People who keep a few hens in a small garden need a coop with an outdoor run that they can put up themselves. They shut the hens in at night, collect eggs and change bedding without climbing inside. It stands on bare ground beside a path all year, from -20 to 45 °C. It is hosed often and must not need repainting. The sleeping space needs daylight.

The maker is a garden-products fabricator. Tooling must be shared between pieces where it can be, and its staff assemble in jigs, not by fitting each joint by eye.

| Need | Target or limit |
|---|---|
| Yearly volume | 5,000 |
| Hens | 4, of 3 kg; two may crowd onto one perch, nest or slope |
| Size by day | 2,100 x 850 x 1,300 mm high |
| Overhang of the path at night | 300 mm beyond the run's side |
| Ground for the hens | 0.75 m², with 350 mm headroom |
| Perch | 200 mm a hen |
| Nest | room for two hens, 300 x 240 mm each |
| Hens' doorway | 220 x 250 mm clear |
| Any slope hens climb | 40° at most |
| Keeper's way into the run | 250 x 600 mm clear |
| Openings when shut | 14 mm at most |
| Hand effort to shut the hens in, or to clear 6 kg of bedding | 30 N |
| Person leaning on anything over the path | 150 N |
| Push on the shut run gate or on the roof | 100 N; nothing opens or breaks |
| Mass | 50 kg, for two people to shift |
| Longest packed piece | 1,200 mm |
| Buyer's tools | none |

# The design

**What the brief comes down to**

Four hens need ground, a perch, nests and a doorway on a narrow strip. The loads are small: 60 N for two hens, 100 N on gate or roof and 150 N on whatever overhangs the path. Stiffness, weather and joints made by hand matter more than strength.

**1. Ground under the house as well as beside it**

A house standing on the ground is simpler. At the full 2,100 x 850 mm, a 790 mm house, the nest and the overhangs leave about 970 mm of run. Less its frames and the roof's side overhang, that is about 0.68 m², which is too little. I raise the house and let the run continue beneath it. The pen gives 0.47 m² and the space under the house 0.48 m². The low end of the ramp takes back 0.11 m², leaving 0.84 m².

The house's lower trims are 412 mm above the ground. Hens step over a 33 mm rail to go under, where 379 mm stays clear.

**2. Hollow PVC sections in place of timber**

Timber is stiff and easy to fix, but it needs repainting and swells when hosed. I use rigid PVC, extruded in hollow sections and joined with solvent cement. One 33 mm square bar makes every pen and gate frame. One 94 mm tongued board makes most of the walls, the house floor, and the nest's floor and end. One 45 x 22 mm flat bar makes perches, roof supports and floor supports.

**3. Mesh held without staples**

Each frame bar has a slit 2.4 mm wide and 11 mm deep. Welded stainless mesh, 12.7 mm pitch and 0.9 mm wire, leaves 11.8 mm openings. Behind its lips the slit widens to 3.6 mm, so the adhesive sets as a key round the edge wire. Moulded ASA corner blocks plug into the bars. With 16 in each coop, or 80,000 a year, they earn a mould.

**4. Walls that drop into posts**

Four L-shaped posts, 15 mm thick, have grooves for the 10 mm boards. The boards sit groove down, so the joints shed rain. Thumb screws through the posts pin the side walls. Posts are 1,072 mm long and are the longest pieces packed.

**5. Shutting the hens in from the path**

A door that lifts would have to rise 298 mm in front of a wall that the pen roof meets, and would hit that roof. I slide the door sideways 242 mm in two tracks. A bar screwed to it runs out through the pen's right gable. The keeper pulls the bar, and a barrel bolt drops into a hole in it.

The shut bar stands 268 mm beyond the pen, where somebody may lean on it. A 30 x 16 mm bar with a 10 mm catch hole sees 150 N x 265 mm / (20 x 16² / 6 mm³) = 47 MPa, and about twice that at the hole's edge. Rigid PVC would yield, so the bar is anodised aluminium 6063-T6, which yields at about 170 MPa.

**6. Bedding in two drawers**

One drawer holding all 6 kg, plus about 2 kg of its own, needs 8 x 9.81 x 0.5 = 39 N at a friction of 0.5. Two drawers, one to each side, need about 21 N each. The trays are thermoformed PVC, 50 mm deep. Lipped runners stop them tipping when part-way out.

**7. Perches, ramp and nest**

Even at the 850 mm limit, one perch across the house gives only about 180 mm a hen. Two perches have 627 mm clear between their seats, or 313 mm a hen. Two hens at mid-span give 60 x 627 / 4 x 11 / 20,000 = 5 MPa.

The ramp uses nearly the whole pen length to keep its slope to 32°. It hooks onto a ledge and lifts out for washing.

The nest hangs on the far wall, 700 x 267 mm inside. Its lid pivots beyond the house eave, so it opens 106° and stays open. A gutter under the hinge carries rain out through both sides.

**8. Roofs**

Smoked polycarbonate, 1.2 mm thick, lets in daylight. On the house and pen the ribs run across the slope, to stiffen the span between side rails. Supports stand on edge beneath: 100 N at mid-span gives 100 x 674 / 4 x 22.5 / 63,700 = 6 MPa. The house roof comes off after four thumb screws.

**9. The gate**

The gate hinges outward and lies back flat against the frame. It shuts against stops at head and foot, and a turn button holds it at each. One button would leave the far corner free to spring.

**Making**

- Bars, posts, boards, rails, gutter and ramp: extruded, sawn, and drilled in jigs. Each keeps one section throughout.
- Gables, door, bay panel and nest sides: routed from 10 mm PVC sheet, with rounded inside corners. The sheet is foamed for the house gables, bay panel and nest sides, and solid for the rest.
- Corner blocks, plugs, caps, knees, lugs and seats: injection moulded in ASA, cored and drafted.
- Roof sheets and trays: thermoformed and trimmed, with sloping flanks.
- Stops, cleats, straps and blocks: sawn from solid strip, but for the gate's upper stop, which is cut from 10 mm sheet.
- Turn buttons: stamped stainless steel. Ramp hooks: bent stainless rod. Door bar: aluminium flat, sawn, drilled and anodised.
- Bought: mesh, butt hinges, barrel bolts, gate knob, M6 nylon thumb screws, nuts, rivet nuts and small fasteners.

**Assembly**

The factory cements and rivets the frames, front and rear walls, side panels, floor, drawers, roofs, lid and ramp. The buyer then:

1. Stands up the front and rear walls, drops in the lower side screens and pins them.
2. Lays in the floor and slides in the drawers.
3. Screws the nest box together and offers it up to the rear posts.
4. Drops in the side boards and gables, pins them with the nest, and adds the perches.
5. Screws on the pen sides, fits the door bar and hooks in the ramp.
6. Adds the end frame, pen roof and house roof, and tries every latch.

**Check against the brief**

| Target | Verdict |
|---|---|
| 5,000 a year | not shown: sections are shared, but the hours and cost of dies and moulds at this volume are to be worked out |
| Size by day | met: 1,909 x 759 x 1,179 mm |
| Night overhang | met: 268 mm |
| Ground and headroom | met: 0.84 m² with at least 350 mm; 379 mm over the rail |
| Perch | met: 313 mm a hen |
| Nest | met: 350 x 267 mm a hen |
| Doorway | met: 242 x 282 mm, below the bar |
| Slope | met: 32° |
| Way into the run | met: 302 x 700 mm past the stops |
| Openings | met: 12 mm, at the vents |
| Hand effort | door about 10 N, drawer 21 N; to be tested with dirt in the tracks |
| 150 N lean | bar holds; its nylon screw, the door's tracks and the cemented joints are to be tested |
| 100 N push | supports hold, at 6 MPa where rigid PVC yields at about 45 MPa; gate corner (about 2 mm of movement estimated), roof sheet and the screw holes in the foamed house gables to be tested |
| Two hens | perch 5 MPa, ramp 3 MPa, against the 10 MPa or so that rigid PVC bears for years at 20 °C; nest floor, and its grooves and screw holes in the foamed sides, to be tested |
| Mass | not shown: about 48 kg estimated against 50 kg; a finished coop is to be weighed, and if it is over, the pen gables must be foamed too, which saves about 0.8 kg |
| Packed length | met: 1,072 mm |
| No tools | met: 45 thumb screws |
| Weather, -20 to 45 °C | PVC neither rots when hosed nor needs paint to protect it; knocks in frost, and sag and fading in hot sun, are to be tested before release |

One hazard stays open: the open ground keeps out nothing that digs. The run needs a mesh skirt round its foot, which isn't in the model or the estimated mass yet, unless the maker says otherwise.

I accept some weak spots. Shallow water stands behind the cross ribs. The ramp sags about 9 mm under two hens and leaves a step of about 53 mm up to the sill. The buyer has to hold 18 plain nuts with the fingers.

**Foamed sheet, to keep the coop light enough for two people**

In solid PVC sheet the nest sides, house gables and bay panel would weigh about 7.7 kg and the whole coop about 52 kg, 2 kg over. I cut them from foamed PVC sheet of half the density, which brings the estimate to 52 - 7.7 / 2 = 48 kg. Foam weakens the screw holes and the nest's grooves, so before release these must be tested under load and a finished coop weighed.

design.py (build123d, millimetres) builds the pieces and their assembly, and ends with product, the parts list, where each made piece names the folder of its shop programs. Part 1 of 2:

FILE: design.py
"""Raised hen coop: a mesh pen with a gate, a ramp, and a house with a sliding door, two drawers and a nest box."""
from math import cos, radians, sin, tan

from build123d import *


COMPOSITE = "PVC"
FOAMED = "foamed PVC"  # sheet of half the density, for the nest sides, house gables and bay panel
X, Y, Z = Vector(1, 0, 0), Vector(0, 1, 0), Vector(0, 0, 1)
SIDES = (1, -1)  # right, left

# Plan
HALF = 350  # half the width of pen and house
PEN_L, HOUSE_L = 780, 790  # lengths
REAR, MID = PEN_L + HOUSE_L, PEN_L + HOUSE_L / 2
T, PLAY = 10, 0.2  # thickness of boards and sheet, play on each side of them
WALL, DRAFT = 2.5, 1  # of bars and mouldings
STRIP_W, STRIP_T, THIN_T = 30, 16, 6  # solid strips, thick and thin
M5, M5_CLEAR, M6, M6_CORE, M6_CLEAR, M6_LOOSE = 5, 5.5, 6, 5, 6.5, 7  # ISO metric
PILOT, RIVET_D, RIVET_HOLE, DRAIN = 3.3, 4, 4.1, 8  # for 4.2 tapping screws, blind rivets and water

# Pen frames
BAR, FRAME_H, ARM = 33, 783, 44
SIDE_W = PEN_L - BAR
MESH, WIRE = 12.7, 0.9
SLIT, SLIT_DEEP, SLIT_WALL = 2.4, 11, 2  # takes the edge of the mesh, two wires thick
FLARE, KEY_AT, KEY_W = 0.6, 3, 3.6  # the slit widens behind its lips: adhesive is run in, and sets as a key round the edge wire
SPIGOT_L, PLUG_H, PEG_D, BOND = 22, 20, 10, 0.1
SPIGOT_W, SPIGOT_H = BAR - WALL - SLIT_DEEP - SLIT_WALL - 2 * BOND, BAR - 2 * WALL - 2 * BOND
SPIGOT_AT = WALL + BOND + SPIGOT_W / 2
FRAME_SCREWS = (80, FRAME_H - 80)
STRAP_L, STRAP_HOLE = 65, 12  # ties a side frame to its post, from outside
HEAD_D, HEAD_H = 15, 6
RIVET_NUT_D, RIVET_NUT_HEAD, RIVET_NUT_L = 9, 10, 14

# Gate, in the left frame
MULLION_Y, GATE_GAP = 353, 4
GATE_W, GATE_H = PEN_L - BAR - MULLION_Y - 2 * GATE_GAP, FRAME_H - 2 * BAR - 2 * GATE_GAP
HINGE_Y, HINGE_UP = MULLION_Y + GATE_GAP / 2, 240  # hinges above and below the middle
HINGE_L, LEAF_W, LEAF_T, KNUCKLE_R, LEAF_HOLE, LEAF_PITCH = 50, 20, 1.5, 3, 13, 30  # butt hinge 50 x 40
STOP_L, STOP_H, STOP_END, STOP_Z = 110, 94, 765, 665  # the block that the gate shuts against
SILL_STOP_L, SILL_STOP_END, LOW_BUTTON_Z = 120, 730, 140  # hold the gate's foot
KNOB_D, KNOB_H, KNOB_STUD = 25, 22, 12  # the gate's pull
BUTTON_W, BUTTON_T, BUTTON_R, BUTTON_NOSE, BUTTON_TAIL, BUTTON_TAB, BUTTON_HOLE = 16, 3, 4, 30, 16, 16, 5.3
BUTTON_Y, BUTTON_AT = 680, BAR - (SLIT_DEEP + WALL) / 2  # close to the gate, between two walls of the bar
WASHER_T, WAVE_GAP = 1, 0.7  # M5 washers; the lock nut sets the wave washer's gap

# Barrel bolts, on the door's bar and the nest lid
CASE_L, CASE_W, CASE_T, BARREL_D, BOLT_D, BOLT_UP, BOLT_NOSE, THROW = 60, 28, 2, 9, 6, 5.5, 5, 15
CASE_HOLES = [(along, side * 9.5) for along in (10, 50) for side in SIDES]  # from the case's mouth

# House
POST_FACE, POST_H = 62, 1072
POST_SHORT, GROOVE_AT, PIN_AT, LIP = 45, 29, 37, 2.3  # from the post's corner
POST_T = T + 2 * PLAY + 2 * LIP
WALL_X, FRONT_Y, REAR_Y = HALF - POST_T / 2, PEN_L + POST_T / 2, REAR - POST_T / 2
WALL_L, SIDE_L, PIN_Y = 2 * (HALF - GROOVE_AT) - 1, HOUSE_L - 2 * GROOVE_AT - 1, HOUSE_L / 2 - PIN_AT
BOARD, CAP_BOARD, FLUTE_W, FLUTE_DEEP, SEAM = 94, 78, 4, 1.5, 1  # cover of a board and of a flat-topped one; their grooves
TONGUE_W, TONGUE_H, SKIN, BOARD_PIN, PIN_ROOM, STACK_PLAY, GABLE_PLAY = 4, 6, 1.5, 12, 8, 0.5, 2
TRIM_Z, TRIM_H, WALL_Z = 412, 22, 424
SILL_TOP, HEADER_Z = WALL_Z + CAP_BOARD, WALL_Z + 4 * BOARD
LEDGE_W, LEDGE_T = 14, 3
FOOT_L, FOOT_W, FOOT_H = 600, 20, 6  # stiffens the outer ground rails against a kick
MESH_SCREWS, MESH_SCREW_PITCH, MESH_SCREW_Z, MESH_PILOT = 6, 7 * MESH, 28, 2.3  # pin the rear mesh's edge wire in its rail
FLAT_W, FLAT_H, PORT_AT, PORT_TAP = 45, 22, 7, 26  # the flat bar of roosts and supports
PORTS = (0, FLAT_W - 2 * PORT_AT)
FLOOR_TOP = TRIM_Z + LEDGE_T + FLAT_H + T
FLOOR_BOARDS, FLOOR_W, SUPPORT_X = 8, 668, 250
FLOOR_L = FLOOR_BOARDS * BOARD + TONGUE_H
MID_RAIL_Z, LINTEL_Z, SIDE_BOARDS = FLOOR_TOP - 1 - BAR / 2, 510, 4
GABLE_Z, GABLE_PIN_Z = LINTEL_Z + (SIDE_BOARDS + 1) * BOARD + GABLE_PLAY, 1018
NEST_PINS = (LINTEL_Z + BOARD_PIN, LINTEL_Z + 2 * BOARD + BOARD_PIN)
SIDE_PINS = (BAR / 2, MID_RAIL_Z, NEST_PINS[0], GABLE_PIN_Z)
VENT_L, VENT_W, VENT_PITCH, VENT_Z = 240, 12, 26, 1055
ROOST_Y, ROOST_Z, SEAT_DEEP = 150, 565, 24
ROOST_L = 2 * (WALL_X - T / 2 - WALL) - 1

TRACK_H, EDGE_W, DOOR_EDGE_X, BAY_EDGE_X, JAMB_X = 18, 19, 27, 24, 269
DOOR_Y = PEN_L - 1 - POST_T / 2
DOOR_Z, EDGE_L = SILL_TOP - TRACK_H + WALL, HEADER_Z - SILL_TOP - 3
DOOR_W, DOOR_H = HALF - POST_FACE + DOOR_EDGE_X - WALL, HEADER_Z + TRACK_H - WALL - 2 - DOOR_Z
BAY_W, DOOR_X, DOOR_SHUT = WALL_L / 2 + BAY_EDGE_X - WALL, POST_FACE - HALF, JAMB_X - DOOR_EDGE_X
PULL_Y, PULL_LIFT, PULL_ENDS, PULL_SCREW_X = 745, 1, (-35, 376), -20  # the bar that works the door from outside
PULL_METAL = "aluminium 6063-T6"  # the bar stands far out of the pen when the door is shut, and may be leant on
DOOR_BLOCK_L, DOOR_STOP_L, FINGER_D, CATCH_D, PULL_SLOT_H = 50, 28, 20, 10, 21
DOOR_BLOCK_HOLE = PULL_Y - DOOR_Y + (T + STRIP_W) / 2
DOOR_BOLT = Vector(WALL_X + T / 2 + BOLT_UP, PULL_Y, FRAME_H + PULL_LIFT + STRIP_T + BOLT_NOSE + 2)  # the mouth of its case

# Drawers
DRAWER_W, TRAY_L, TRAY_H, TRAY_T, TRAY_RIM, TRAY_DRAFT, TRAY_R = 680, 336, 50, 2, 10, 5, 25
PULL_Z, PULL_OUT, PULL_DROP = 40, 18, 10
DRAWER_Y = (PEN_L + POST_SHORT + REAR - POST_FACE) / 2
RUNNER_L, RUNNER_PLAY, KICKER_PLAY = 662, 2, 1
RUNNER_AT = DRAWER_W / 2 + RUNNER_PLAY

# Roofs: measured up the slope from the eave, and above the underside of the sheet
PITCH = 10.5
RISE = tan(radians(PITCH))
ROOF_T, RIB_H, RIB_TOP, RIB_R, RIB_PITCH = 1.2, 5, 6, 2, 78
ROOF_H, ROOF_SLOT = ROOF_T + RIB_H, ROOF_T + 0.5
EAVE_W, EAVE_DROP, EAVE_BACK = 14, 8, 5
ANGLE_T, ANGLE_W, ANGLE_DROP, ANGLE_GAP = 4, 17, 28, 1  # side rails of pen roof and lid
PEN_EAVE, PEN_ROOF_L, PEN_RIB = Vector(0, -21, FRAME_H), 811, 80
HOUSE_EAVE, HOUSE_RIB = Vector(0, 727, 1063), 95
PEN_BARS, HOUSE_BAR, ROOF_BAR_L = (370, 650), HOUSE_RIB + 1.5 * RIB_PITCH, 2 * WALL_X - T - 1  # roof supports, each under a flat
CLIP_X, CLIP_W, CLIP_DROP = 170, 36, 24  # holds the pen's eave down
BOX_X, BOX_W, BOX_DROP, BOX_TOP, BOX_FLANGE, CAP_T = 357.5, 21, 25, 9, 11, 2  # side rails of the house roof
APEX_Z = HOUSE_EAVE.Z + (MID - HOUSE_EAVE.Y) * RISE
SLOPE_L = (MID - HOUSE_EAVE.Y) / cos(radians(PITCH))
RIDGE_H, RIDGE_HALF, RIDGE_FOOT, RIDGE_LEAN, WING, WING_ROOT = 31, 9, 8, 3, 28, 10
BOX_L = round(SLOPE_L - WING - 1)
KNEE_L, KNEE_W = 90, BOX_W - 2 * (WALL + BOND)
LUG_SCREW_Z, LUG_SLOT, LUG_LAND = 21, 4.6, 9
RIDGE_L = 2 * (BOX_X + BOX_W - CAP_T - PLAY)

# Nest box
LID_EAVE, PIVOT_AT, PIVOT_DROP, LID_BAR_AT = Vector(0, 1884, 800), 220, 12, 80  # the pivot stands beyond the house's eave, so the lid opens past upright
LID_L, LID_HALF = PIVOT_AT + PIVOT_DROP, HALF + T + ANGLE_GAP
EAR, EAR_DEEP, EAR_NECK, CUTTER_R = 10, 20, 13, 6  # the side's ear for the pivot hangs over the gutter, and drips into it
TAIL, LAP_AT = 47, 32  # behind the pivot: the lid's tail, and the lip of the flashing that covers it
GUTTER_BACK, GUTTER_FRONT, GUTTER_LIP = TAIL + 8, 16, 21  # from the pivot: the tail swings inside the gutter, the rails pass over its lip
GUTTER_T, GUTTER_R, SPOUT, GUTTER_STOP_L = 2, 20, 15, 25  # its open ends stand out beyond the sides
SKIRT_AT, SKIRT_DROP = GUTTER_FRONT + 2, GUTTER_LIP - 4  # the lid's head shuts the gutter off from the nest
LID_RIBS, LID_RIB_PITCH, LID_RIB_ENDS = 10, 77.5, (24, 200)  # the outer ribs lie under the rails' flanges
FLASH_UP, FLASH_T, FLASH_H = ROOF_H + 1.3, 3, 25
SHOULDER_D, SHOULDER_L, PIVOT_THREAD = 8, 16, 20  # the pivot screws seat on their shoulders
LID_HEAD_HALF = LID_HALF + ANGLE_T - SHOULDER_L
LID_SCREWS = [LID_BAR_AT - FLAT_W / 2 + PORT_AT + port for port in PORTS]
NEST_FRONT, NEST_END, NEST_FLOOR_Z, NEST_BOARDS, DADO, DADO_R = 1515, 1867, 463, 3, 5, 3.5
NEST_BOARD_L = 2 * (HALF + DADO) - 1
NEST_FLOOR_END = REAR + PLAY + NEST_BOARDS * BOARD + TONGUE_H
NEST_WALL_Y = NEST_FLOOR_END - TONGUE_H - T
NEST_WALL_TOP = NEST_FLOOR_Z + T / 2 + NEST_BOARDS * BOARD + TONGUE_H
FLOOR_TIES = [(y, NEST_FLOOR_Z - T / 2 - PORT_AT) for y in (REAR + 15, REAR + PLAY + 2 * BOARD)]  # under the landing edge and the outer seam
TOP_TIE = (NEST_WALL_Y, NEST_WALL_TOP + STACK_PLAY + PORT_AT)
LID_BOLT = Vector(HALF - 1, NEST_WALL_Y + FLAT_H / 2 + BOLT_UP, 786)  # the mouth of the right case

# Ramp
RAMP_X, RAMP_W, RAMP_T, RAMP_L, RAMP_ANGLE, RAMP_TOP_Y = 146, 202, 12, 820, 32, 759
CLEAT_W, CLEAT_H, CLEAT_FIRST, CLEAT_PITCH = 15, 6, 139, 137
HOOK_D, HOOK_IN, HOOK_R, HOOK_OUT, HOOK_X, HOOK_HOLE, RAMP_LEDGE_L = 5, 35, 8, 22, 60, 7, 160  # the ramp hooks into a ledge
RAMP_SIN, RAMP_COS = sin(radians(RAMP_ANGLE)), cos(radians(RAMP_ANGLE))
HOOK_Y = RAMP_TOP_Y + HOOK_R * (1 + RAMP_SIN)
RAMP_LEDGE_Z = RAMP_L * RAMP_SIN - (RAMP_TOP_Y - PEN_L + STRIP_W) * RAMP_SIN / RAMP_COS


def at(origin, x=X, z=Z):
    return Plane(origin=origin, x_dir=x, z_dir=z).location


def facing(origin, z):
    return Plane(origin=origin, z_dir=z).location


PEN_ROOF = Pos(PEN_EAVE) * Rot(X=PITCH)
SLOPES = [Pos(0, MID) * Rot(Z=turn) * Pos(HOUSE_EAVE - Y * MID) * Rot(X=PITCH) for turn in (0, 180)]
LID = Pos(LID_EAVE) * Rot(Z=180) * Rot(X=PITCH)
RAMP = Pos(RAMP_X, RAMP_TOP_Y - RAMP_L * RAMP_COS) * Rot(Z=90) * Rot(Y=-RAMP_ANGLE)
PIVOT = (LID * Pos(0, PIVOT_AT, -PIVOT_DROP)).position
PEN_PORTS = [(PEN_ROOF * Pos(0, up, PORT_AT - FLAT_W)).position for up in PEN_BARS]
HOUSE_PORTS = [(slope * Pos(0, HOUSE_BAR, PORT_AT - FLAT_W)).position for slope in SLOPES]
MESH_SCREW_SEATS = [((k - (MESH_SCREWS - 1) / 2) * MESH_SCREW_PITCH, T / 2, MESH_SCREW_Z - BAR / 2) for k in range(MESH_SCREWS)]
LUG_FACE = RIDGE_HALF - (LUG_SCREW_Z - RIDGE_FOOT) * tan(radians(RIDGE_LEAN))
LUG_NORMAL = Vector(0, -cos(radians(RIDGE_LEAN)), sin(radians(RIDGE_LEAN)))
LUG_SEATS = [Vector(side * (BOX_X + BOX_W / 2), -LUG_FACE, LUG_SCREW_Z) for side in SIDES]


# ---- Features

def outline(*points, mode=Mode.ADD):
    """A polygon in the open sketch, whichever way round its points run."""
    turning = sum(a[0] * b[1] - b[0] * a[1] for a, b in zip(points, points[1:] + points[:1]))
    Polygon(*(points if turning > 0 else points[::-1]), align=None, mode=mode)


def rect(u0, u1, v0, v1, mode=Mode.ADD):
    outline((u0, v0), (u1, v0), (u1, v1), (u0, v1), mode=mode)


def hollow(u0, u1, v0, v1):
    rect(u0, u1, v0, v1, Mode.SUBTRACT)


def run(section, length):
    """A length of profile along x, about its middle."""
    extrude(Plane.YZ * section, length / 2, both=True)


def drill(points, face, d, depth):
    """Holes that enter at points on a face that looks along 'face'."""
    with Locations(*[facing(point, face) for point in points]):
        Hole(d / 2, depth)


def rivet_nut_holes(points, face):
    with Locations(*[facing(point, face) for point in points]):
        CounterSinkHole(RIVET_NUT_D / 2, RIVET_NUT_HEAD / 2, WALL, 90)


def bowl(height, taper, radius, mode):
    """The open sketch, raised with draft and rounded at its far end."""
    solid = extrude(amount=height, taper=taper, mode=Mode.PRIVATE)
    add(solid.solid().fillet(radius, solid.edges().group_by(Axis.Z)[-1]), mode=mode)


def length_of(section, length):
    with BuildPart() as piece:
        run(section, length)
    return piece.part


def on_slope(down, up):
    """A point of a section across the ridge, from the apex."""
    return down * cos(radians(PITCH)) + up * sin(radians(PITCH)), up * cos(radians(PITCH)) - down * sin(radians(PITCH))


def over_lid(y, up=0):
    """The point at y that lies 'up' above the underside of the shut lid."""
    return y, LID_EAVE.Z + (LID_EAVE.Y - y) * RISE + up / cos(radians(PITCH))


def on_lid(along, up):
    return tuple((LID * Pos(0, along, up)).position)[1:]


# ---- Extruded sections

def bar_section():
    with BuildSketch() as s:
        rect(0, BAR, 0, BAR)
        fillet(s.vertices(), 1)
        hollow(WALL, BAR - WALL, WALL, BAR - WALL)
        rect(BAR - SLIT_DEEP - SLIT_WALL, BAR, (BAR - KEY_W) / 2 - SLIT_WALL, (BAR + KEY_W) / 2 + SLIT_WALL)
        rect(BAR - SLIT_DEEP - SLIT_WALL, BAR - SLIT_DEEP, 1, BAR - 1)  # web under the screw heads
        flank = [(0, SLIT / 2 + FLARE), (FLARE, SLIT / 2), (KEY_AT, SLIT / 2), (KEY_AT, KEY_W / 2), (SLIT_DEEP, KEY_W / 2)]
        outline(*[(BAR - deep, BAR / 2 + side * half) for side in SIDES for deep, half in flank[::side]], mode=Mode.SUBTRACT)
    return s.sketch


def post_section():
    with BuildSketch() as s:
        outline((0, 0), (POST_FACE, 0), (POST_FACE, POST_T), (POST_T, POST_T), (POST_T, POST_SHORT), (0, POST_SHORT))
        for u_end, v_end in ((GROOVE_AT - 2, POST_T - LIP), (POST_T - LIP, GROOVE_AT - 2)):
            hollow(LIP, u_end, LIP, v_end)
        hollow(GROOVE_AT, POST_FACE, LIP, POST_T - LIP)
        hollow(LIP, POST_T - LIP, GROOVE_AT, POST_SHORT)
    return s.sketch


def board_section(height=BOARD):
    """Groove down, fluted face to -u; screws clamp it over the webs of its lowest chamber. A cap board has a flat top in place of the tongue."""
    face, flute, inner, web = -T / 2, BOARD / 2, T / 2 - SKIN, BOARD_PIN + PIN_ROOM / 2
    with BuildSketch() as s:
        outline((face + SEAM, 0), (T / 2, 0), (T / 2, height), (face + SEAM, height), (face, height - SEAM), (face, SEAM))
        if height == BOARD:
            rect(-TONGUE_W / 2, TONGUE_W / 2, height, height + TONGUE_H)
        hollow(-TONGUE_W / 2 - PLAY, TONGUE_W / 2 + PLAY, 0, TONGUE_H + 0.5)
        for low, high in ((web - PIN_ROOM, web), (web + SKIN, 54), (54 + SKIN, height - SKIN)):
            hollow(-inner, inner, low, high)
        rect(face, -inner + FLUTE_DEEP, flute - FLUTE_W / 2 - SKIN, flute + FLUTE_W / 2 + SKIN)
        hollow(face, face + FLUTE_DEEP, flute - FLUTE_W / 2, flute + FLUTE_W / 2)
    return s.sketch


def rail_section():
    """The slim rail under the house, mesh slit up."""
    with BuildSketch() as s:
        Rectangle(T, BAR)
        hollow(2 - T / 2, T / 2 - 2, 2 - BAR / 2, BAR / 2 - SLIT_DEEP - SLIT_WALL)
        hollow(-SLIT / 2, SLIT / 2, BAR / 2 - SLIT_DEEP, BAR / 2)
    return s.sketch


def trim_section():
    """Clips on the foot of a wall: mesh slit below, floor ledge inside."""
    base = WALL_Z - TRIM_Z
    with BuildSketch() as s:
        rect(-POST_T / 2, POST_T / 2, 0, TRIM_H)
        rect(0, POST_T / 2 + LEDGE_W, 0, LEDGE_T)
        hollow(-T / 2 - PLAY, T / 2 + PLAY, base, TRIM_H)
        hollow(-SLIT / 2, SLIT / 2, 0, base - 2)
        for side in SIDES:
            hollow(side * (SLIT / 2 + SKIN), side * (POST_T / 2 - 2), 2, base - 2)
    return s.sketch


def flat_section(ports=PORTS):
    """The origin is on the first screw port."""
    with BuildSketch() as s:
        rect(-PORT_AT, FLAT_W - PORT_AT, -FLAT_H / 2, FLAT_H / 2)
        fillet(s.vertices(), 3)
        hollow(2 - PORT_AT, FLAT_W - PORT_AT - 2, 2 - FLAT_H / 2, FLAT_H / 2 - 2)
        with Locations(*[(port, 0) for port in ports]):
            Rectangle(2, FLAT_H - 2)
            Circle(PORT_AT - 1.5)
            Circle(M6_CORE / 2, mode=Mode.SUBTRACT)
    return s.sketch


def eave_section():
    with BuildSketch() as s:
        outline((0, -EAVE_DROP), (EAVE_W, -EAVE_DROP), (EAVE_W, ROOF_SLOT + 2), (EAVE_BACK, ROOF_H), (0, ROOF_H))
        hollow(EAVE_BACK, EAVE_W, -BOND, ROOF_SLOT)
        hollow(0, 2.5, 0, 3.5)  # drip groove
        hollow(2, EAVE_W - 2, 2 - EAVE_DROP, -2)
    return s.sketch


def angle_section():
    with BuildSketch() as s:
        rect(-ANGLE_T, ANGLE_W - ANGLE_T, -ANGLE_DROP, ROOF_H + ANGLE_T)
        hollow(0, ANGLE_W, -ANGLE_DROP, ROOF_H + BOND / 2)
    return s.sketch


# ---- Pen

def stile_holes(y, z):
    return [(height - FRAME_H / 2, y, z) for height in FRAME_SCREWS]


def make_end_rail():
    return length_of(bar_section(), 2 * HALF - 2 * ARM)


def make_end_head():
    with BuildPart() as rail:
        run(bar_section(), 2 * HALF - 2 * ARM)
        rivet_nut_holes([(s * CLIP_X, SPIGOT_AT, 0) for s in SIDES], -Z)  # for the eave clip
    return rail.part


def make_side_rail():
    return length_of(bar_section(), SIDE_W - 2 * ARM)


def make_end_stile():
    with BuildPart() as stile:
        run(bar_section(), FRAME_H - 2 * ARM)
        drill(stile_holes(BAR / 2, BAR), Z, M6_CLEAR, BAR)
    return stile.part


def make_front_stile():
    with BuildPart() as stile:
        run(bar_section(), FRAME_H - 2 * ARM)
        rivet_nut_holes(stile_holes(0, BAR / 2), -Y)
    return stile.part


def make_rear_stile(latch=False):
    with BuildPart() as stile:
        run(bar_section(), FRAME_H - 2 * ARM)
        rivet_nut_holes(stile_holes(SPIGOT_AT, BAR), Z)
        if latch:
            drill([(FRAME_H / 2 - LOW_BUTTON_Z, BUTTON_AT, BAR)], Z, M5_CLEAR, BAR)
    return stile.part


def make_latch_stile():
    return make_rear_stile(latch=True)


def make_frame_strap():
    with BuildPart() as strap:
        Box(STRAP_L, STRIP_W, THIN_T)
        drill([(STRAP_HOLE - STRAP_L / 2, 0, THIN_T / 2)], Z, M6_LOOSE, THIN_T)
    return strap.part


def gate_frame_rail(head):
    middle = BAR + SIDE_W / 2
    with BuildPart() as rail:
        run(bar_section(), SIDE_W - 2 * ARM)
        drill([((MULLION_Y - SPIGOT_AT - middle) * (1 if head else -1), BAR, BAR / 2)], Y, PEG_D + PLAY, SLIT_DEEP + SLIT_WALL)
        if head:
            drill([(BUTTON_Y - middle, BUTTON_AT, BAR)], Z, M5_CLEAR, BAR)
    return rail.part


def make_gate_sill():
    return gate_frame_rail(head=False)


def make_gate_head():
    return gate_frame_rail(head=True)

def hinged_bar(length):
    with BuildPart() as bar:
        run(bar_section(), length)
        drill([(a * HINGE_UP + b * LEAF_PITCH / 2, LEAF_HOLE - GATE_GAP / 2, BAR) for a in SIDES for b in SIDES], Z, RIVET_HOLE, WALL)
    return bar.part


def make_mullion():
    return hinged_bar(FRAME_H - 2 * BAR)


def make_hinge_stile():
    return hinged_bar(GATE_H - 2 * ARM)


def make_gate_stile():
    with BuildPart() as stile:
        run(bar_section(), GATE_H - 2 * ARM)
        rivet_nut_holes([(-HINGE_UP, SPIGOT_AT, BAR)], Z)  # for the knob
    return stile.part

def make_gate_rail():
    return length_of(bar_section(), GATE_W - 2 * ARM)


def make_corner_block():
    foot = WALL + BOND
    with BuildPart() as block:
        with BuildSketch() as body:
            outline((0, 0), (ARM, 0), (ARM, BAR), (BAR, BAR), (BAR, ARM), (0, ARM))
        extrude(amount=BAR, taper=DRAFT)
        with BuildSketch(Plane.XY.offset(foot)):  # spigots
            rect(ARM - WALL, ARM + SPIGOT_L, foot, foot + SPIGOT_W)
            rect(foot, foot + SPIGOT_W, ARM - WALL, ARM + SPIGOT_L)
        extrude(amount=SPIGOT_H, taper=DRAFT)
        with BuildSketch() as core:  # cored from the back
            add(body.sketch)
            offset(amount=-WALL, kind=Kind.INTERSECTION)
            fillet(core.vertices(), 1.5)
        bowl(BAR - WALL, DRAFT, 0.8, Mode.SUBTRACT)
        along = ARM + (SPIGOT_L - WALL) / 2
        for centre, turn in (((along, SPIGOT_AT), 0), ((SPIGOT_AT, along), 90)):
            with BuildSketch(Plane.XY.offset(foot)), Locations(centre):
                RectangleRounded(SPIGOT_L - WALL, SPIGOT_W - 2 * WALL, 2, rotation=turn)
            bowl(SPIGOT_H - WALL, DRAFT, 1, Mode.SUBTRACT)
    return block.part


def make_mullion_plug():
    with BuildPart() as plug:
        with BuildSketch():
            RectangleRounded(SPIGOT_H, SPIGOT_W, 3)
        extrude(amount=PLUG_H, taper=DRAFT)
        with BuildSketch(Plane.XY.offset(PLUG_H)):
            Circle(PEG_D / 2)
        extrude(amount=SLIT_DEEP + SLIT_WALL, taper=DRAFT / 2)
        with BuildSketch():
            RectangleRounded(SPIGOT_H - 2 * WALL, SPIGOT_W - 2 * WALL, 2)
        bowl(PLUG_H - WALL, DRAFT, 1, Mode.SUBTRACT)
        with BuildSketch(Plane.XY.offset(PLUG_H - WALL)):
            Circle(PEG_D / 2 - 1.8)
        bowl(SLIT_DEEP + SLIT_WALL, DRAFT, 1, Mode.SUBTRACT)
    return plug.part


def make_gate_stop():
    with BuildPart() as stop:
        Box(STOP_L, STOP_H, T)
    return stop.part


def make_sill_stop():
    with BuildPart() as stop:
        Box(SILL_STOP_L, STRIP_W, THIN_T)
    return stop.part


def make_turn_button():
    with BuildPart() as button:
        with BuildSketch(Plane.YZ) as side:
            outline((-BUTTON_NOSE, 0), (BUTTON_TAIL, 0), (BUTTON_TAIL, BUTTON_TAB), (BUTTON_TAIL - BUTTON_T, BUTTON_TAB),
                    (BUTTON_TAIL - BUTTON_T, BUTTON_T), (-BUTTON_NOSE, BUTTON_T))
            for corner, radius in (((BUTTON_TAIL, 0), 2 * BUTTON_T), ((BUTTON_TAIL - BUTTON_T, BUTTON_T), BUTTON_T)):
                fillet(side.vertices().sort_by_distance(corner)[0], radius)
        extrude(amount=BUTTON_W / 2, both=True)
        fillet(button.edges().filter_by(Axis.Z).group_by(Axis.Y)[0] + button.edges().filter_by(Axis.Y).group_by(Axis.Z)[-1], BUTTON_R)
        drill([(0, 0, BUTTON_T)], Z, BUTTON_HOLE, BUTTON_T)
    return button.part


def make_pen_gable(door=False):
    def top(y):
        return (y - PEN_EAVE.Y) * RISE
    end = PEN_L - 1  # its top corner is cut back under the roof's head strip
    with BuildPart() as gable:
        with BuildSketch():
            outline((BAR, 0), (end, 0), (end, top(end) - 20), (end - BAR, top(end - BAR)), (BAR, top(BAR)))
            if door:
                with Locations((PULL_Y, 0)):
                    RectangleRounded(STRIP_W + 2, 2 * PULL_SLOT_H, CUTTER_R, mode=Mode.SUBTRACT)
        extrude(amount=T)
        drill([(port.Y, port.Z - FRAME_H, T) for port in PEN_PORTS], Z, M6_CLEAR, T)
        if door:
            drill([(PULL_Y + across, DOOR_BOLT.Z - FRAME_H + along, T) for along, across in CASE_HOLES], Z, RIVET_HOLE, T)
    return gable.part


def make_door_gable():  # guides the door's bar and carries its bolt
    return make_pen_gable(door=True)


# ---- House

def post(side, front):
    """Along x from the ground; the long leg lies along y, the short one along z (or -z)."""
    with BuildPart() as piece:
        with BuildSketch(Plane.YZ):
            add(post_section())
        extrude(amount=POST_H)
        if front:
            drill([(height, 0, PIN_AT) for height in SIDE_PINS], -Y, M6_CLEAR, POST_T)
        else:
            drill([(height, PIN_AT, 0) for height in (*SIDE_PINS, NEST_PINS[1])], -Z, M6_CLEAR, POST_T)
        if side > 0:
            mirror(about=Plane.XY, mode=Mode.REPLACE)
    return piece.part


def make_front_right_post():
    return post(1, front=True)


def make_front_left_post():
    return post(-1, front=True)


def make_rear_right_post():
    return post(1, front=False)


def make_rear_left_post():
    return post(-1, front=False)


def make_ground_rail():
    return length_of(rail_section(), WALL_L)


def make_rear_rail():
    with BuildPart() as rail:
        run(rail_section(), WALL_L)
        drill(MESH_SCREW_SEATS, Y, MESH_PILOT, T)
    return rail.part


def make_mesh_rail():
    with BuildPart() as rail:
        run(rail_section(), SIDE_L)
        drill([(s * PIN_Y, T / 2, 0) for s in SIDES], Y, M6_CLEAR, T)
    return rail.part


def make_rail_foot():
    with BuildPart() as foot:
        Box(FOOT_L, FOOT_W, FOOT_H)
    return foot.part


def make_front_trim():
    return length_of(trim_section(), 2 * (HALF - POST_FACE) - 1)


def make_rear_trim():
    return length_of(trim_section(), 2 * (HALF - POST_SHORT) - 1)


def make_wall_board():
    return length_of(board_section(), WALL_L)


def make_cap_board():
    return length_of(board_section(CAP_BOARD), WALL_L)


def make_side_board(lintel=False):
    with BuildPart() as board:
        run(board_section(), SIDE_L)
        drill([(s * PIN_Y, -T / 2, BOARD_PIN) for s in SIDES], -Y, M6_CLEAR, T)
        if lintel:
            drill([(0, -T / 2, BOARD_PIN)], -Y, M5_CLEAR, T)
    return board.part


def make_lintel_board():  # over a drawer
    return make_side_board(lintel=True)


def make_house_gable():
    apex, end, flat = APEX_Z - GABLE_Z, SIDE_L / 2, 9
    with BuildPart() as gable:
        with BuildSketch():
            outline((-end, 0), (end, 0), (end, apex - end * RISE), (flat / RISE, apex - flat), (-flat / RISE, apex - flat), (-end, apex - end * RISE))
            with Locations((0, VENT_Z - GABLE_Z)), GridLocations(0, VENT_PITCH, 1, 3):
                SlotOverall(VENT_L, VENT_W, mode=Mode.SUBTRACT)
        extrude(amount=T)
        with Locations((0, 0, T / 2)):
            Box(SIDE_L, 2 * (TONGUE_H + 0.5), TONGUE_W + 2 * PLAY, mode=Mode.SUBTRACT)
        drill([(s * PIN_Y, GABLE_PIN_Z - GABLE_Z, T) for s in SIDES], Z, M6_CLEAR, T)
        drill([(port.Y - MID, port.Z - GABLE_Z, T) for port in HOUSE_PORTS], Z, M6_CLEAR, T)
    return gable.part


def panel_lines(foot):
    """Heights of the seams and of the flutes above a panel's foot, level with those of the wall."""
    seams = [WALL_Z + k * BOARD - foot for k in (1, 2, 3)]
    return seams, [seam + BOARD / 2 for seam in seams]


def fluted_panel(width, height, foot):  # routed sheet, as the boards can't be sawn so short
    seams, flutes = panel_lines(foot)
    with BuildPart() as panel:
        with BuildSketch(Plane.YZ):
            rect(0, height, 0, T)
            for y in seams:
                outline((y - SEAM, T), (y, T - SEAM), (y + SEAM, T), mode=Mode.SUBTRACT)
            for y in flutes:
                hollow(y - FLUTE_W / 2, y + FLUTE_W / 2, T - FLUTE_DEEP, T)
        extrude(amount=width)
    return panel.part


def make_sliding_door():
    return fluted_panel(DOOR_W, DOOR_H, DOOR_Z)


def make_bay_panel():  # behind the open door
    return fluted_panel(BAY_W, HEADER_Z - SILL_TOP, SILL_TOP)


def make_door_track():
    back, slot = FRONT_Y - T / 2 - DOOR_Y, T / 2 + 0.5
    with BuildPart() as track:
        with BuildSketch(Plane.YZ):
            rect(-slot - WALL, back, 0, TRACK_H)
            hollow(-slot, slot, WALL, TRACK_H)
            hollow(0, back - WALL, WALL, TRACK_H - WALL)
        extrude(amount=HALF - POST_FACE - 0.5, both=True)
        drill([(0, 0, 0)], -Z, DRAIN, WALL)
    return track.part


def make_door_bar():
    """The bolt drops into the finger hole when the door is open, and into the catch when it is shut."""
    middle = sum(PULL_ENDS) / 2
    finger = DOOR_BOLT.X + (FINGER_D - CATCH_D + 1) / 2
    with BuildPart() as bar:
        Box(PULL_ENDS[1] - PULL_ENDS[0], STRIP_W, STRIP_T)
        for x, d in ((PULL_SCREW_X, M6_CLEAR), (DOOR_BOLT.X - DOOR_SHUT, CATCH_D)):
            drill([(x - middle, 0, STRIP_T / 2)], Z, d, STRIP_T)
        with Locations((finger - middle, 0, STRIP_T / 2)):
            CounterSinkHole(FINGER_D / 2, FINGER_D / 2 + 1, STRIP_T, 90)
    return bar.part


def make_door_block():
    with BuildPart() as block:
        Box(DOOR_BLOCK_L, STRIP_W, STRIP_T)
        drill([(0, DOOR_BLOCK_HOLE, STRIP_T / 2)], Z, M6, STRIP_T)
    return block.part


def make_door_stop():
    with BuildPart() as stop:
        Box(DOOR_STOP_L, STRIP_W, STRIP_T)
    return stop.part


def make_edge_trim():
    with BuildPart() as trim:
        with BuildSketch(Plane.YZ):
            rect(-POST_T / 2, POST_T / 2, 0, EDGE_W)
            hollow(-T / 2 - PLAY, T / 2 + PLAY, WALL, EDGE_W)
        extrude(amount=EDGE_L / 2, both=True)
    return trim.part


def make_jamb():
    front, width = DOOR_Y - FRONT_Y - POST_T / 2, HALF - POST_FACE - JAMB_X - PLAY
    with BuildPart() as jamb:
        with BuildSketch(Plane.YZ):
            rect(front, POST_T / 2, 0, width)
            rect(-T / 2, T / 2, 0, 2 * width)  # tongue in the post
            hollow(front + 2, POST_T / 2 - 2, 2, width - 2)
            hollow(2 - T / 2, T / 2 - 2, width, 2 * width - 2)
        extrude(amount=EDGE_L / 2, both=True)
    return jamb.part


def make_floor_board():
    return length_of(board_section(), FLOOR_W)


def make_floor_support():
    return length_of(flat_section(), FLOOR_L)


def runner(width):
    """Guides a tray and covers the floor beside it; its lip lies over the tray's rim, so the drawer can't tip."""
    under = TRAY_H + KICKER_PLAY
    with BuildPart() as piece:
        with BuildSketch(Plane.YZ):
            rect(0, width, 0, under + 2)
            hollow(2, width - 2, 2, under)
            rect(-TRAY_RIM, 0, under, under + 2)
        extrude(amount=RUNNER_L / 2, both=True)
    return piece.part


def make_front_runner():
    return runner(DRAWER_Y - RUNNER_AT - (MID - FLOOR_L / 2))


def make_rear_runner():
    return runner(MID + FLOOR_L / 2 - (DRAWER_Y + RUNNER_AT))


def make_roost():
    return length_of(flat_section(), ROOST_L)


def make_roost_seat():
    inner = FLAT_W / 2 + 0.5
    with BuildPart() as seat:
        with BuildSketch() as back:
            rect(-inner - WALL, inner + WALL, -WALL, FLAT_H)
            fillet(back.vertices().group_by(Axis.Y)[0], 2 + WALL)
        extrude(amount=SEAT_DEEP, taper=DRAFT)
        with BuildSketch(Plane.XY.offset(WALL)) as pocket:
            rect(-inner, inner, 0, 2 * FLAT_H)
            fillet(pocket.vertices(), 2)
        extrude(amount=SEAT_DEEP, taper=-DRAFT, mode=Mode.SUBTRACT)
    return seat.part


def make_tray():  # lies upside down, as it is formed
    with BuildPart() as tray:
        Box(TRAY_L, DRAWER_W, TRAY_T, align=(Align.CENTER, Align.CENTER, Align.MIN))
        for inset, mode in ((0, Mode.ADD), (TRAY_T, Mode.SUBTRACT)):
            with BuildSketch():
                RectangleRounded(TRAY_L - 2 * (TRAY_RIM + inset), DRAWER_W - 2 * (TRAY_RIM + inset), TRAY_R - inset)
            bowl(TRAY_H - inset, TRAY_DRAFT, 10 - inset, mode)
    return tray.part


def make_drawer_front():
    face, top = -T / 2, LINTEL_Z - FLOOR_TOP - 2
    with BuildPart() as front:
        with BuildSketch(Plane.YZ):
            rect(face, T / 2, 1, top)
            rect(face - WALL, face, -9, 6)  # stops on the rail below
            rect(face - PULL_OUT, face, PULL_Z - PULL_DROP, PULL_Z)  # pull lip
            hollow(face - PULL_OUT + WALL, face, PULL_Z - PULL_DROP, PULL_Z - WALL)
            rect(T / 2, T / 2 + 6, TRAY_H - TRAY_T - WALL, TRAY_H + WALL)  # takes the tray's rim
            hollow(T / 2, T / 2 + 6, TRAY_H - TRAY_T - BOND, TRAY_H + BOND)
            for low, high in ((3, top / 2), (top / 2 + 2, top - 2)):
                hollow(face + 2, T / 2 - 2, low, high)
        extrude(amount=DRAWER_W / 2, both=True)
    return front.part


# ---- Roofs

def ribbed_sheet(width, end, first_rib):
    ribs = range(first_rib, int(end - RIB_TOP / 2 - RIB_H), RIB_PITCH)

    def skin(up):
        crest = RIB_TOP / 2 + up * tan(radians(22.5))  # flanks at 45 degrees
        rib = ((-crest - RIB_H, up), (-crest, up + RIB_H), (crest, up + RIB_H), (crest + RIB_H, up))
        return [(EAVE_BACK + PLAY, up), *[(y + u, v) for y in ribs for u, v in rib], (end, up)]
    with BuildPart() as sheet:
        with BuildSketch(Plane.YZ) as section:
            outline(*skin(0), *skin(ROOF_T)[::-1])
            fillet(section.vertices().sort_by(Axis.X)[2:-2], RIB_R)
        extrude(amount=width / 2, both=True)
    return sheet.part


def make_pen_roof_sheet():
    return ribbed_sheet(2 * (HALF + ANGLE_GAP) - 1, PEN_ROOF_L - EAVE_BACK - PLAY, PEN_RIB)


def make_house_roof_sheet():
    return ribbed_sheet(2 * (BOX_X + BOX_W - WALL) - 1, round(SLOPE_L - WING_ROOT, 1), HOUSE_RIB)


def make_lid_sheet():
    """Its ribs run down the slope and stop short of the eave strip, so that water runs off round the strip's ends."""
    low, high = LID_RIB_ENDS
    with BuildPart() as sheet:
        with BuildSketch():
            rect(0.5 - LID_HALF, LID_HALF - 0.5, EAVE_BACK + PLAY, PIVOT_AT + EAVE_BACK - PLAY)
        rim = extrude(amount=ROOF_T).edges()
        for up, mode in ((ROOF_T, Mode.ADD), (0, Mode.SUBTRACT)):
            grow = 2 * up * tan(radians(22.5))  # flanks at 45 degrees
            with BuildSketch(Plane.XY.offset(up)), Locations((0, (low + high) / 2)), GridLocations(LID_RIB_PITCH, 0, LID_RIBS, 1):
                SlotOverall(high - low + grow, RIB_TOP + 2 * RIB_H + grow, rotation=90)
            extrude(amount=RIB_H, taper=45, mode=mode)
        fillet((sheet.edges() - rim).filter_by(Plane.XY), RIB_R)
    return sheet.part


def make_pen_roof_rail():
    return length_of(angle_section(), PEN_ROOF_L)


def make_eave_strip():
    return length_of(eave_section(), 2 * (HALF + ANGLE_GAP - BOND))


def make_eave_clip():
    """An angle under the pen's roof that laps the back of the end frame; the origin is on the frame's top inner edge."""
    def roof(y):
        return (BAR + y - PEN_EAVE.Y) * RISE
    with BuildPart() as clip:
        with BuildSketch(Plane.YZ):
            outline((-CLIP_W, roof(-CLIP_W)), (WALL, roof(WALL)), (WALL, -CLIP_DROP), (0, -CLIP_DROP), (0, roof(0) - WALL), (-CLIP_W, roof(-CLIP_W) - WALL))
        extrude(amount=HALF - BAR - 2, both=True)
        drill([(s * CLIP_X, WALL, -SPIGOT_AT) for s in SIDES], Y, M6_LOOSE, WALL)
    return clip.part


def make_house_eave_strip():
    return length_of(eave_section(), 2 * BOX_X - 1)


def tapped_bar(length, taps=PORTS[:1], ports=PORTS):
    with BuildPart() as bar:
        run(flat_section(ports), length)
        for side in SIDES:
            drill([(side * length / 2, port, 0) for port in taps], X * side, M6, PORT_TAP)
    return bar.part


def make_roof_support():
    return tapped_bar(ROOF_BAR_L)


def make_house_roof_rail():
    with BuildPart() as rail:
        with BuildSketch(Plane.YZ):
            rect(-BOX_W, 0, -BOX_DROP, 0)
            rect(-BOX_W, BOX_FLANGE - BOX_W, 0, BOX_TOP)
            hollow(WALL - BOX_W, 0, 0, ROOF_H + PLAY)
            hollow(WALL - BOX_W, -WALL, WALL - BOX_DROP, -WALL)
        extrude(amount=BOX_L / 2, both=True)
        drill([(s * (BOX_L / 2 - 15), -BOX_W / 2, -BOX_DROP) for s in SIDES], -Z, DRAIN, WALL)  # weep holes
    return rail.part


def make_rail_cap():
    with BuildPart() as cap:
        with BuildSketch():
            rect(-BOX_W / 2, BOX_W / 2, -BOX_DROP, BOX_TOP)
        extrude(amount=CAP_T)
        for inset, taper, mode in ((WALL + BOND, DRAFT, Mode.ADD), (WALL + 1.4, -DRAFT, Mode.SUBTRACT)):  # plug
            with BuildSketch(Plane.XY.offset(CAP_T)), Locations((0, -BOX_DROP / 2)):
                RectangleRounded(BOX_W - 2 * inset, BOX_DROP - 2 * inset, 5 - inset)
            extrude(amount=6, taper=taper, mode=mode)
    return cap.part

def make_ridge_bar():
    top, over = RIDGE_HALF - (RIDGE_H - RIDGE_FOOT) * tan(radians(RIDGE_LEAN)), ROOF_SLOT
    with BuildPart() as ridge:
        with BuildSketch(Plane.YZ):
            wing = ((WING, -2.2), (WING, -BOND), (WING_ROOT - 0.5, -BOND), (WING_ROOT - 0.5, over), (WING, over), (WING, over + 2), (RIDGE_HALF, over + 2))
            outline((0, -2.2), *[on_slope(*point) for point in wing], (RIDGE_HALF, RIDGE_FOOT), (top, RIDGE_H), (0, RIDGE_H))
            outline((0, 0), (RIDGE_HALF - 2, -1), (RIDGE_HALF - 2, RIDGE_FOOT - 1), (0, RIDGE_FOOT - 1), mode=Mode.SUBTRACT)
            outline((0, RIDGE_FOOT + 1), (RIDGE_HALF - WALL, RIDGE_FOOT + 1), (top - WALL, RIDGE_H - 2), (0, RIDGE_H - 2), mode=Mode.SUBTRACT)
            rect(0, RIDGE_HALF - 2, LUG_SCREW_Z - LUG_LAND / 2, LUG_SCREW_Z + LUG_LAND / 2)  # solid for the lugs' screws
            mirror(about=Plane.YZ)
        extrude(amount=RIDGE_L / 2, both=True)
        drill(LUG_SEATS, LUG_NORMAL, PILOT, 2 * RIDGE_HALF)
    return ridge.part

def make_ridge_knee():
    """Plugs into the side rails of both slopes, and carries the roof's bending across the ridge."""
    top, bottom = (up / cos(radians(PITCH)) for up in (-WALL - BOND, WALL + BOND - BOX_DROP))
    arm = [(0, top), (KNEE_L, top - KNEE_L * RISE), (KNEE_L, bottom - KNEE_L * RISE), (0, bottom)]
    with BuildPart() as knee:
        with BuildSketch() as body:
            outline(*arm, *[(-u, v) for u, v in arm[2:0:-1]])
        extrude(amount=KNEE_W, taper=DRAFT / 2)
        with BuildSketch() as core:
            add(body.sketch)
            offset(amount=-WALL, kind=Kind.INTERSECTION)
            fillet(core.vertices(), 2)
        bowl(KNEE_W - WALL, DRAFT, 1, Mode.SUBTRACT)
    return knee.part


def make_ridge_lug():
    """A saddle over the end of the ridge bar, open toward -x."""
    height, half = RIDGE_H - RIDGE_FOOT, RIDGE_HALF + 0.1
    with BuildPart() as lug:
        with BuildSketch():
            rect(-BOX_W / 2, BOX_W / 2 + 1, -half - CAP_T, half + CAP_T)
        extrude(amount=height + CAP_T, taper=RIDGE_LEAN)
        with BuildSketch():
            rect(-BOX_W, BOX_W / 2 + 1.2 - CAP_T, -half, half)
        extrude(amount=height, taper=RIDGE_LEAN, mode=Mode.SUBTRACT)
        with BuildSketch(Plane.XZ):  # screw slots
            with Locations((0, LUG_SCREW_Z - RIDGE_FOOT)):
                Circle(LUG_SLOT / 2)
            outline((-LUG_SLOT / 2 - 0.3, 0), (LUG_SLOT / 2 + 0.3, 0), (LUG_SLOT / 2, LUG_SCREW_Z - RIDGE_FOOT), (-LUG_SLOT / 2, LUG_SCREW_Z - RIDGE_FOOT))
        extrude(amount=BOX_W, both=True, mode=Mode.SUBTRACT)
    return lug.part


# ---- Nest box

def nest_side(side):
    """Dadoes up; x runs from the house's rear face, y from the middle of the nest floor."""
    def to(y, z):
        return -side * (y - REAR), z - NEST_FLOOR_Z
    ear, back, front, bed, half = PIVOT.Y - EAR, PIVOT.Y - GUTTER_BACK - PLAY, PIVOT.Y + GUTTER_FRONT + PLAY, PIVOT.Z - GUTTER_BACK - PLAY, T / 2 + PLAY
    foot, eaves = NEST_FLOOR_Z - T / 2 - FLAT_W, FLASH_UP - 0.5
    near, far, deep = LID_BAR_AT - FLAT_W / 2 - 1.5, LID_BAR_AT + FLAT_W / 2 + 1.5, -FLAT_H - 1.5
    bar_notch, gutter_notch = [on_lid(near, deep), on_lid(far, deep)], [(ear, PIVOT.Z - EAR_DEEP), (front, PIVOT.Z - EAR_NECK), (front, bed), (back, bed)]
    edge = [(NEST_FRONT, NEST_PINS[0] - 30), (REAR, foot), (NEST_END, foot), over_lid(NEST_END), on_lid(near, 0), *bar_notch, on_lid(far, 0),
            over_lid(ear), *gutter_notch, over_lid(back, eaves), over_lid(NEST_FRONT, eaves)]
    with BuildPart() as piece:
        with BuildSketch() as plate:
            outline(*[to(*point) for point in edge])
            for points, radius in (([over_lid(ear)], EAR), (bar_notch + gutter_notch[1:3], CUTTER_R), (gutter_notch[3:], GUTTER_R)):
                fillet([plate.vertices().sort_by_distance(to(*point))[0] for point in points], radius)
        extrude(amount=T)
        with BuildSketch(Plane.XY.offset(T)) as dadoes:
            (start, _), (end, _), (wall, top) = to(REAR - 4, 0), to(NEST_FLOOR_END + 0.5, 0), to(NEST_WALL_Y, NEST_WALL_TOP + STACK_PLAY)
            rect(start, end, -half, half)
            rect(wall - half, wall + half, 0, top)
            fillet(dadoes.vertices(), DADO_R)
        extrude(amount=-DADO, mode=Mode.SUBTRACT)
        drill([(*to(*hole), T) for hole in (*FLOOR_TIES, TOP_TIE, *[(MID + PIN_Y, z) for z in NEST_PINS])], Z, M6_CLEAR, T)
        for hole, d in ((PIVOT, SHOULDER_D + 0.5), (LID_BOLT, BOLT_D + 1)):
            drill([(*to(hole.Y, hole.Z), T)], Z, d, T)
    return piece.part


def make_right_nest_side():
    return nest_side(1)


def make_left_nest_side():
    return nest_side(-1)


def make_nest_end_board():
    return length_of(board_section(), NEST_BOARD_L)


def make_nest_floor_board():
    with BuildPart() as board:
        run(board_section(), NEST_BOARD_L)
        drill([(0, T / 2, BOARD / 3)], Y, DRAIN, T)
    return board.part


def make_nest_tie():
    return tapped_bar(2 * HALF)


def make_bolt_tie():  # has one port only, to leave room for the rivets
    with BuildPart() as tie:
        add(tapped_bar(2 * HALF, ports=PORTS[:1]))
        drill([(s * (LID_BOLT.X - along), LID_BOLT.Z - TOP_TIE[1] + across, -FLAT_H / 2) for s in SIDES for along, across in CASE_HOLES], -Z, RIVET_HOLE, 2)
    return tie.part


def make_nest_flashing():
    """Cemented to the rear wall, it sheds the run-off of wall and roof onto the lid."""
    _, foot = over_lid(REAR, FLASH_UP)
    lip = [on_lid(PIVOT_AT + LAP_AT, up) for up in (FLASH_UP, FLASH_UP + FLASH_T)]
    edge = [(REAR, foot), *lip, over_lid(REAR + FLASH_T, FLASH_UP + FLASH_T), (REAR + FLASH_T, foot + FLASH_H), (REAR, foot + FLASH_H)]
    with BuildPart() as flashing:
        with BuildSketch(Plane.YZ) as section:
            outline(*[(y - REAR, z - foot) for y, z in edge])
            fillet(section.vertices().sort_by_distance((FLASH_T, FLASH_T))[0], FLASH_T)
        extrude(amount=LID_HALF + ANGLE_T, both=True)
    return flashing.part


def make_flashing_filler():  # brings the boards flush with the posts
    with BuildPart() as filler:
        Box(2 * (HALF - POST_SHORT) - 1, (POST_T - T) / 2, FLASH_H)
    return filler.part


def make_nest_gutter():
    """Lies under the hinge, through both sides, and leads what the flashing and the lifted lid shed out of the box. The origin is on the pivot."""
    top = over_lid(PIVOT.Y - GUTTER_BACK + GUTTER_T, FLASH_UP - 0.5)[1] - PIVOT.Z
    with BuildPart() as gutter:
        with BuildSketch(Plane.YZ) as section:
            rect(-GUTTER_BACK, GUTTER_FRONT, -GUTTER_BACK, -GUTTER_LIP)
            rect(-GUTTER_BACK, GUTTER_T - GUTTER_BACK, -GUTTER_LIP, top)
            hollow(GUTTER_T - GUTTER_BACK, GUTTER_FRONT - GUTTER_T, GUTTER_T - GUTTER_BACK, top)
            outer, inner = [corners.sort_by(Axis.X) for corners in section.vertices().group_by(Axis.Y)[:2]]
            for corner, radius in zip(outer + inner, (GUTTER_R, CUTTER_R, GUTTER_R - GUTTER_T, CUTTER_R - GUTTER_T)):
                fillet(section.vertices().sort_by_distance(corner)[0], radius)
        extrude(amount=HALF + T + SPOUT, both=True)
    return gutter.part


def make_gutter_stop():  # one inside each side keeps the gutter from sliding out
    with BuildPart() as stop:
        Box(GUTTER_STOP_L, STRIP_W, THIN_T)
    return stop.part


def make_lid_head():
    """The pivot screws go into its port. It grips the sheet's upper edge, and its tail runs on under the flashing, over the gutter."""
    floor, top = -PORT_AT, PIVOT_DROP + ROOF_SLOT + 2
    with BuildPart() as head:
        with BuildSketch(Plane.YZ):
            rect(-SKIRT_AT, TAIL, floor, PIVOT_DROP)
            rect(-SKIRT_AT, 2 - SKIRT_AT, -SKIRT_DROP, floor)  # skirt
            rect(-EAVE_BACK, TAIL, floor, top)
            rect(TAIL - WALL, TAIL, floor, PIVOT_DROP + ROOF_H)  # weir
            hollow(-EAVE_BACK, EAVE_BACK, PIVOT_DROP, PIVOT_DROP + ROOF_SLOT)
            hollow(2 - SKIRT_AT, TAIL - 2, floor + 2, PIVOT_DROP - 2)
            hollow(EAVE_BACK + 2, TAIL - 2, 0, top - 2)
            rect(-1, 1, floor, PIVOT_DROP)
            Circle(PORT_AT - 1.5)
            Circle(M6_CORE / 2, mode=Mode.SUBTRACT)
        extrude(amount=LID_HEAD_HALF, both=True)
        for side in SIDES:
            drill([X * side * LID_HEAD_HALF], X * side, M6, PORT_TAP)
    return head.part


def make_lid_bar():  # screwed to both rails
    return tapped_bar(2 * LID_HALF, PORTS)


def lid_rail(side):
    bolt = (LID.inverse() * Pos(LID_BOLT)).position
    holes = [(PIVOT_AT, -PIVOT_DROP, SHOULDER_D + 0.5), (bolt.Y, bolt.Z, BOLT_D + 3), *[(along, -FLAT_H / 2, M6_CLEAR) for along in LID_SCREWS]]
    with BuildPart() as rail:
        run(angle_section(), LID_L)
        for along, up, d in holes:
            drill([(side * (LID_L / 2 - along), -ANGLE_T, up)], -Y, d, ANGLE_T)
    return rail.part


def make_right_lid_rail():
    return lid_rail(1)


def make_left_lid_rail():
    return lid_rail(-1)


# ---- Ramp

def make_ramp():
    with BuildPart() as ramp:
        with BuildSketch(Plane.YZ):
            rect(-RAMP_W / 2, RAMP_W / 2, 0, RAMP_T)
            for side in SIDES:  # chambers and ports
                for near, far in ((1, 27), (29, HOOK_X - 5), (HOOK_X + 5, RAMP_W / 2 - 2)):
                    hollow(side * near, side * far, 2, RAMP_T - 2)
                with Locations((side * HOOK_X, RAMP_T / 2)):
                    Circle(HOOK_D / 2 + 0.1, mode=Mode.SUBTRACT)
        extrude(amount=RAMP_L + RAMP_T)
        split(bisect_by=Plane((RAMP_L, 0, 0), z_dir=(RAMP_COS, 0, -RAMP_SIN)), keep=Keep.BOTTOM)
    return ramp.part


def make_cleat():
    with BuildPart() as cleat:
        Box(RAMP_W, CLEAT_W, CLEAT_H)
    return cleat.part


def make_ramp_pin():  # bent down into a hook
    with BuildPart() as pin:
        with BuildLine(Plane.XZ):
            Line((-HOOK_IN, 0), (0, 0))
            JernArc((0, 0), (1, 0), HOOK_R, -90 - RAMP_ANGLE)
            PolarLine((HOOK_R * RAMP_COS, -HOOK_R * (1 + RAMP_SIN)), HOOK_OUT, -90 - RAMP_ANGLE)
        with BuildSketch(Plane.YZ.offset(-HOOK_IN)):
            Circle(HOOK_D / 2)
        sweep()
    return pin.part


def make_ramp_ledge():
    with BuildPart() as ledge:
        Box(RAMP_LEDGE_L, STRIP_W, STRIP_T)
        drill([(s * HOOK_X, HOOK_Y - PEN_L + STRIP_W / 2, STRIP_T / 2) for s in SIDES], Z, HOOK_HOLE, STRIP_T)
    return ledge.part


# ---- Bought parts

def mesh(width, height, lap, notched=True):
    """Welded mesh for an opening, lapping up to 'lap' at each edge; its corners are snipped to clear the corner blocks."""
    nx, ny = (int((size + 2 * lap - WIRE) / MESH) for size in (width, height))
    half = WIRE / 2
    edge = [(0, 2), (1, 2), (1, 1), (2, 1), (2, 0)] if notched else [(0, 0)]
    quarter = [((i - nx / 2) * MESH - half, (j - ny / 2) * MESH - half) for i, j in edge]
    rim = quarter + [(-x, y) for x, y in quarter[::-1]] + [(-x, -y) for x, y in quarter] + [(x, -y) for x, y in quarter[::-1]]
    cells = [((i - nx / 2) * MESH, (j - ny / 2) * MESH) for i in range(nx) for j in range(ny) if not notched or min(i, nx - 1 - i) + min(j, ny - 1 - j) > 1]
    square = ((half, half), (half, MESH - half), (MESH - half, MESH - half), (MESH - half, half))
    holes = [Wire.make_polygon([(x + u, y + v, -SLIT / 2) for u, v in square]) for x, y in cells]
    return Solid.extrude(Face(Wire.make_polygon([(x, y, -SLIT / 2) for x, y in rim]), holes), Z * WIRE)


def turned(*points):
    with BuildPart() as part:
        with BuildSketch(Plane.XZ):
            outline(*points)
        revolve(axis=Axis.Z)
    return part.part


def thumb_screw(length, shoulder=0):
    with BuildPart() as screw:
        with BuildSketch():
            Circle(HEAD_D / 2)
            with PolarLocations(HEAD_D / 2 + 0.8, 10):
                Circle(1.5, mode=Mode.SUBTRACT)
        extrude(amount=HEAD_H)
        Cylinder(M6 / 2, length, align=(Align.CENTER, Align.CENTER, Align.MAX))
        if shoulder:
            Cylinder(SHOULDER_D / 2, shoulder, align=(Align.CENTER, Align.CENTER, Align.MAX))
    return screw.part


def lug_screw():  # tapping screw 4.2 x 13
    return turned((0, -13), (0.4, -13), (2.1, -9.6), (2.1, 0), (4, 0), (4, 2), (2.6, 3.5), (0, 3.5))
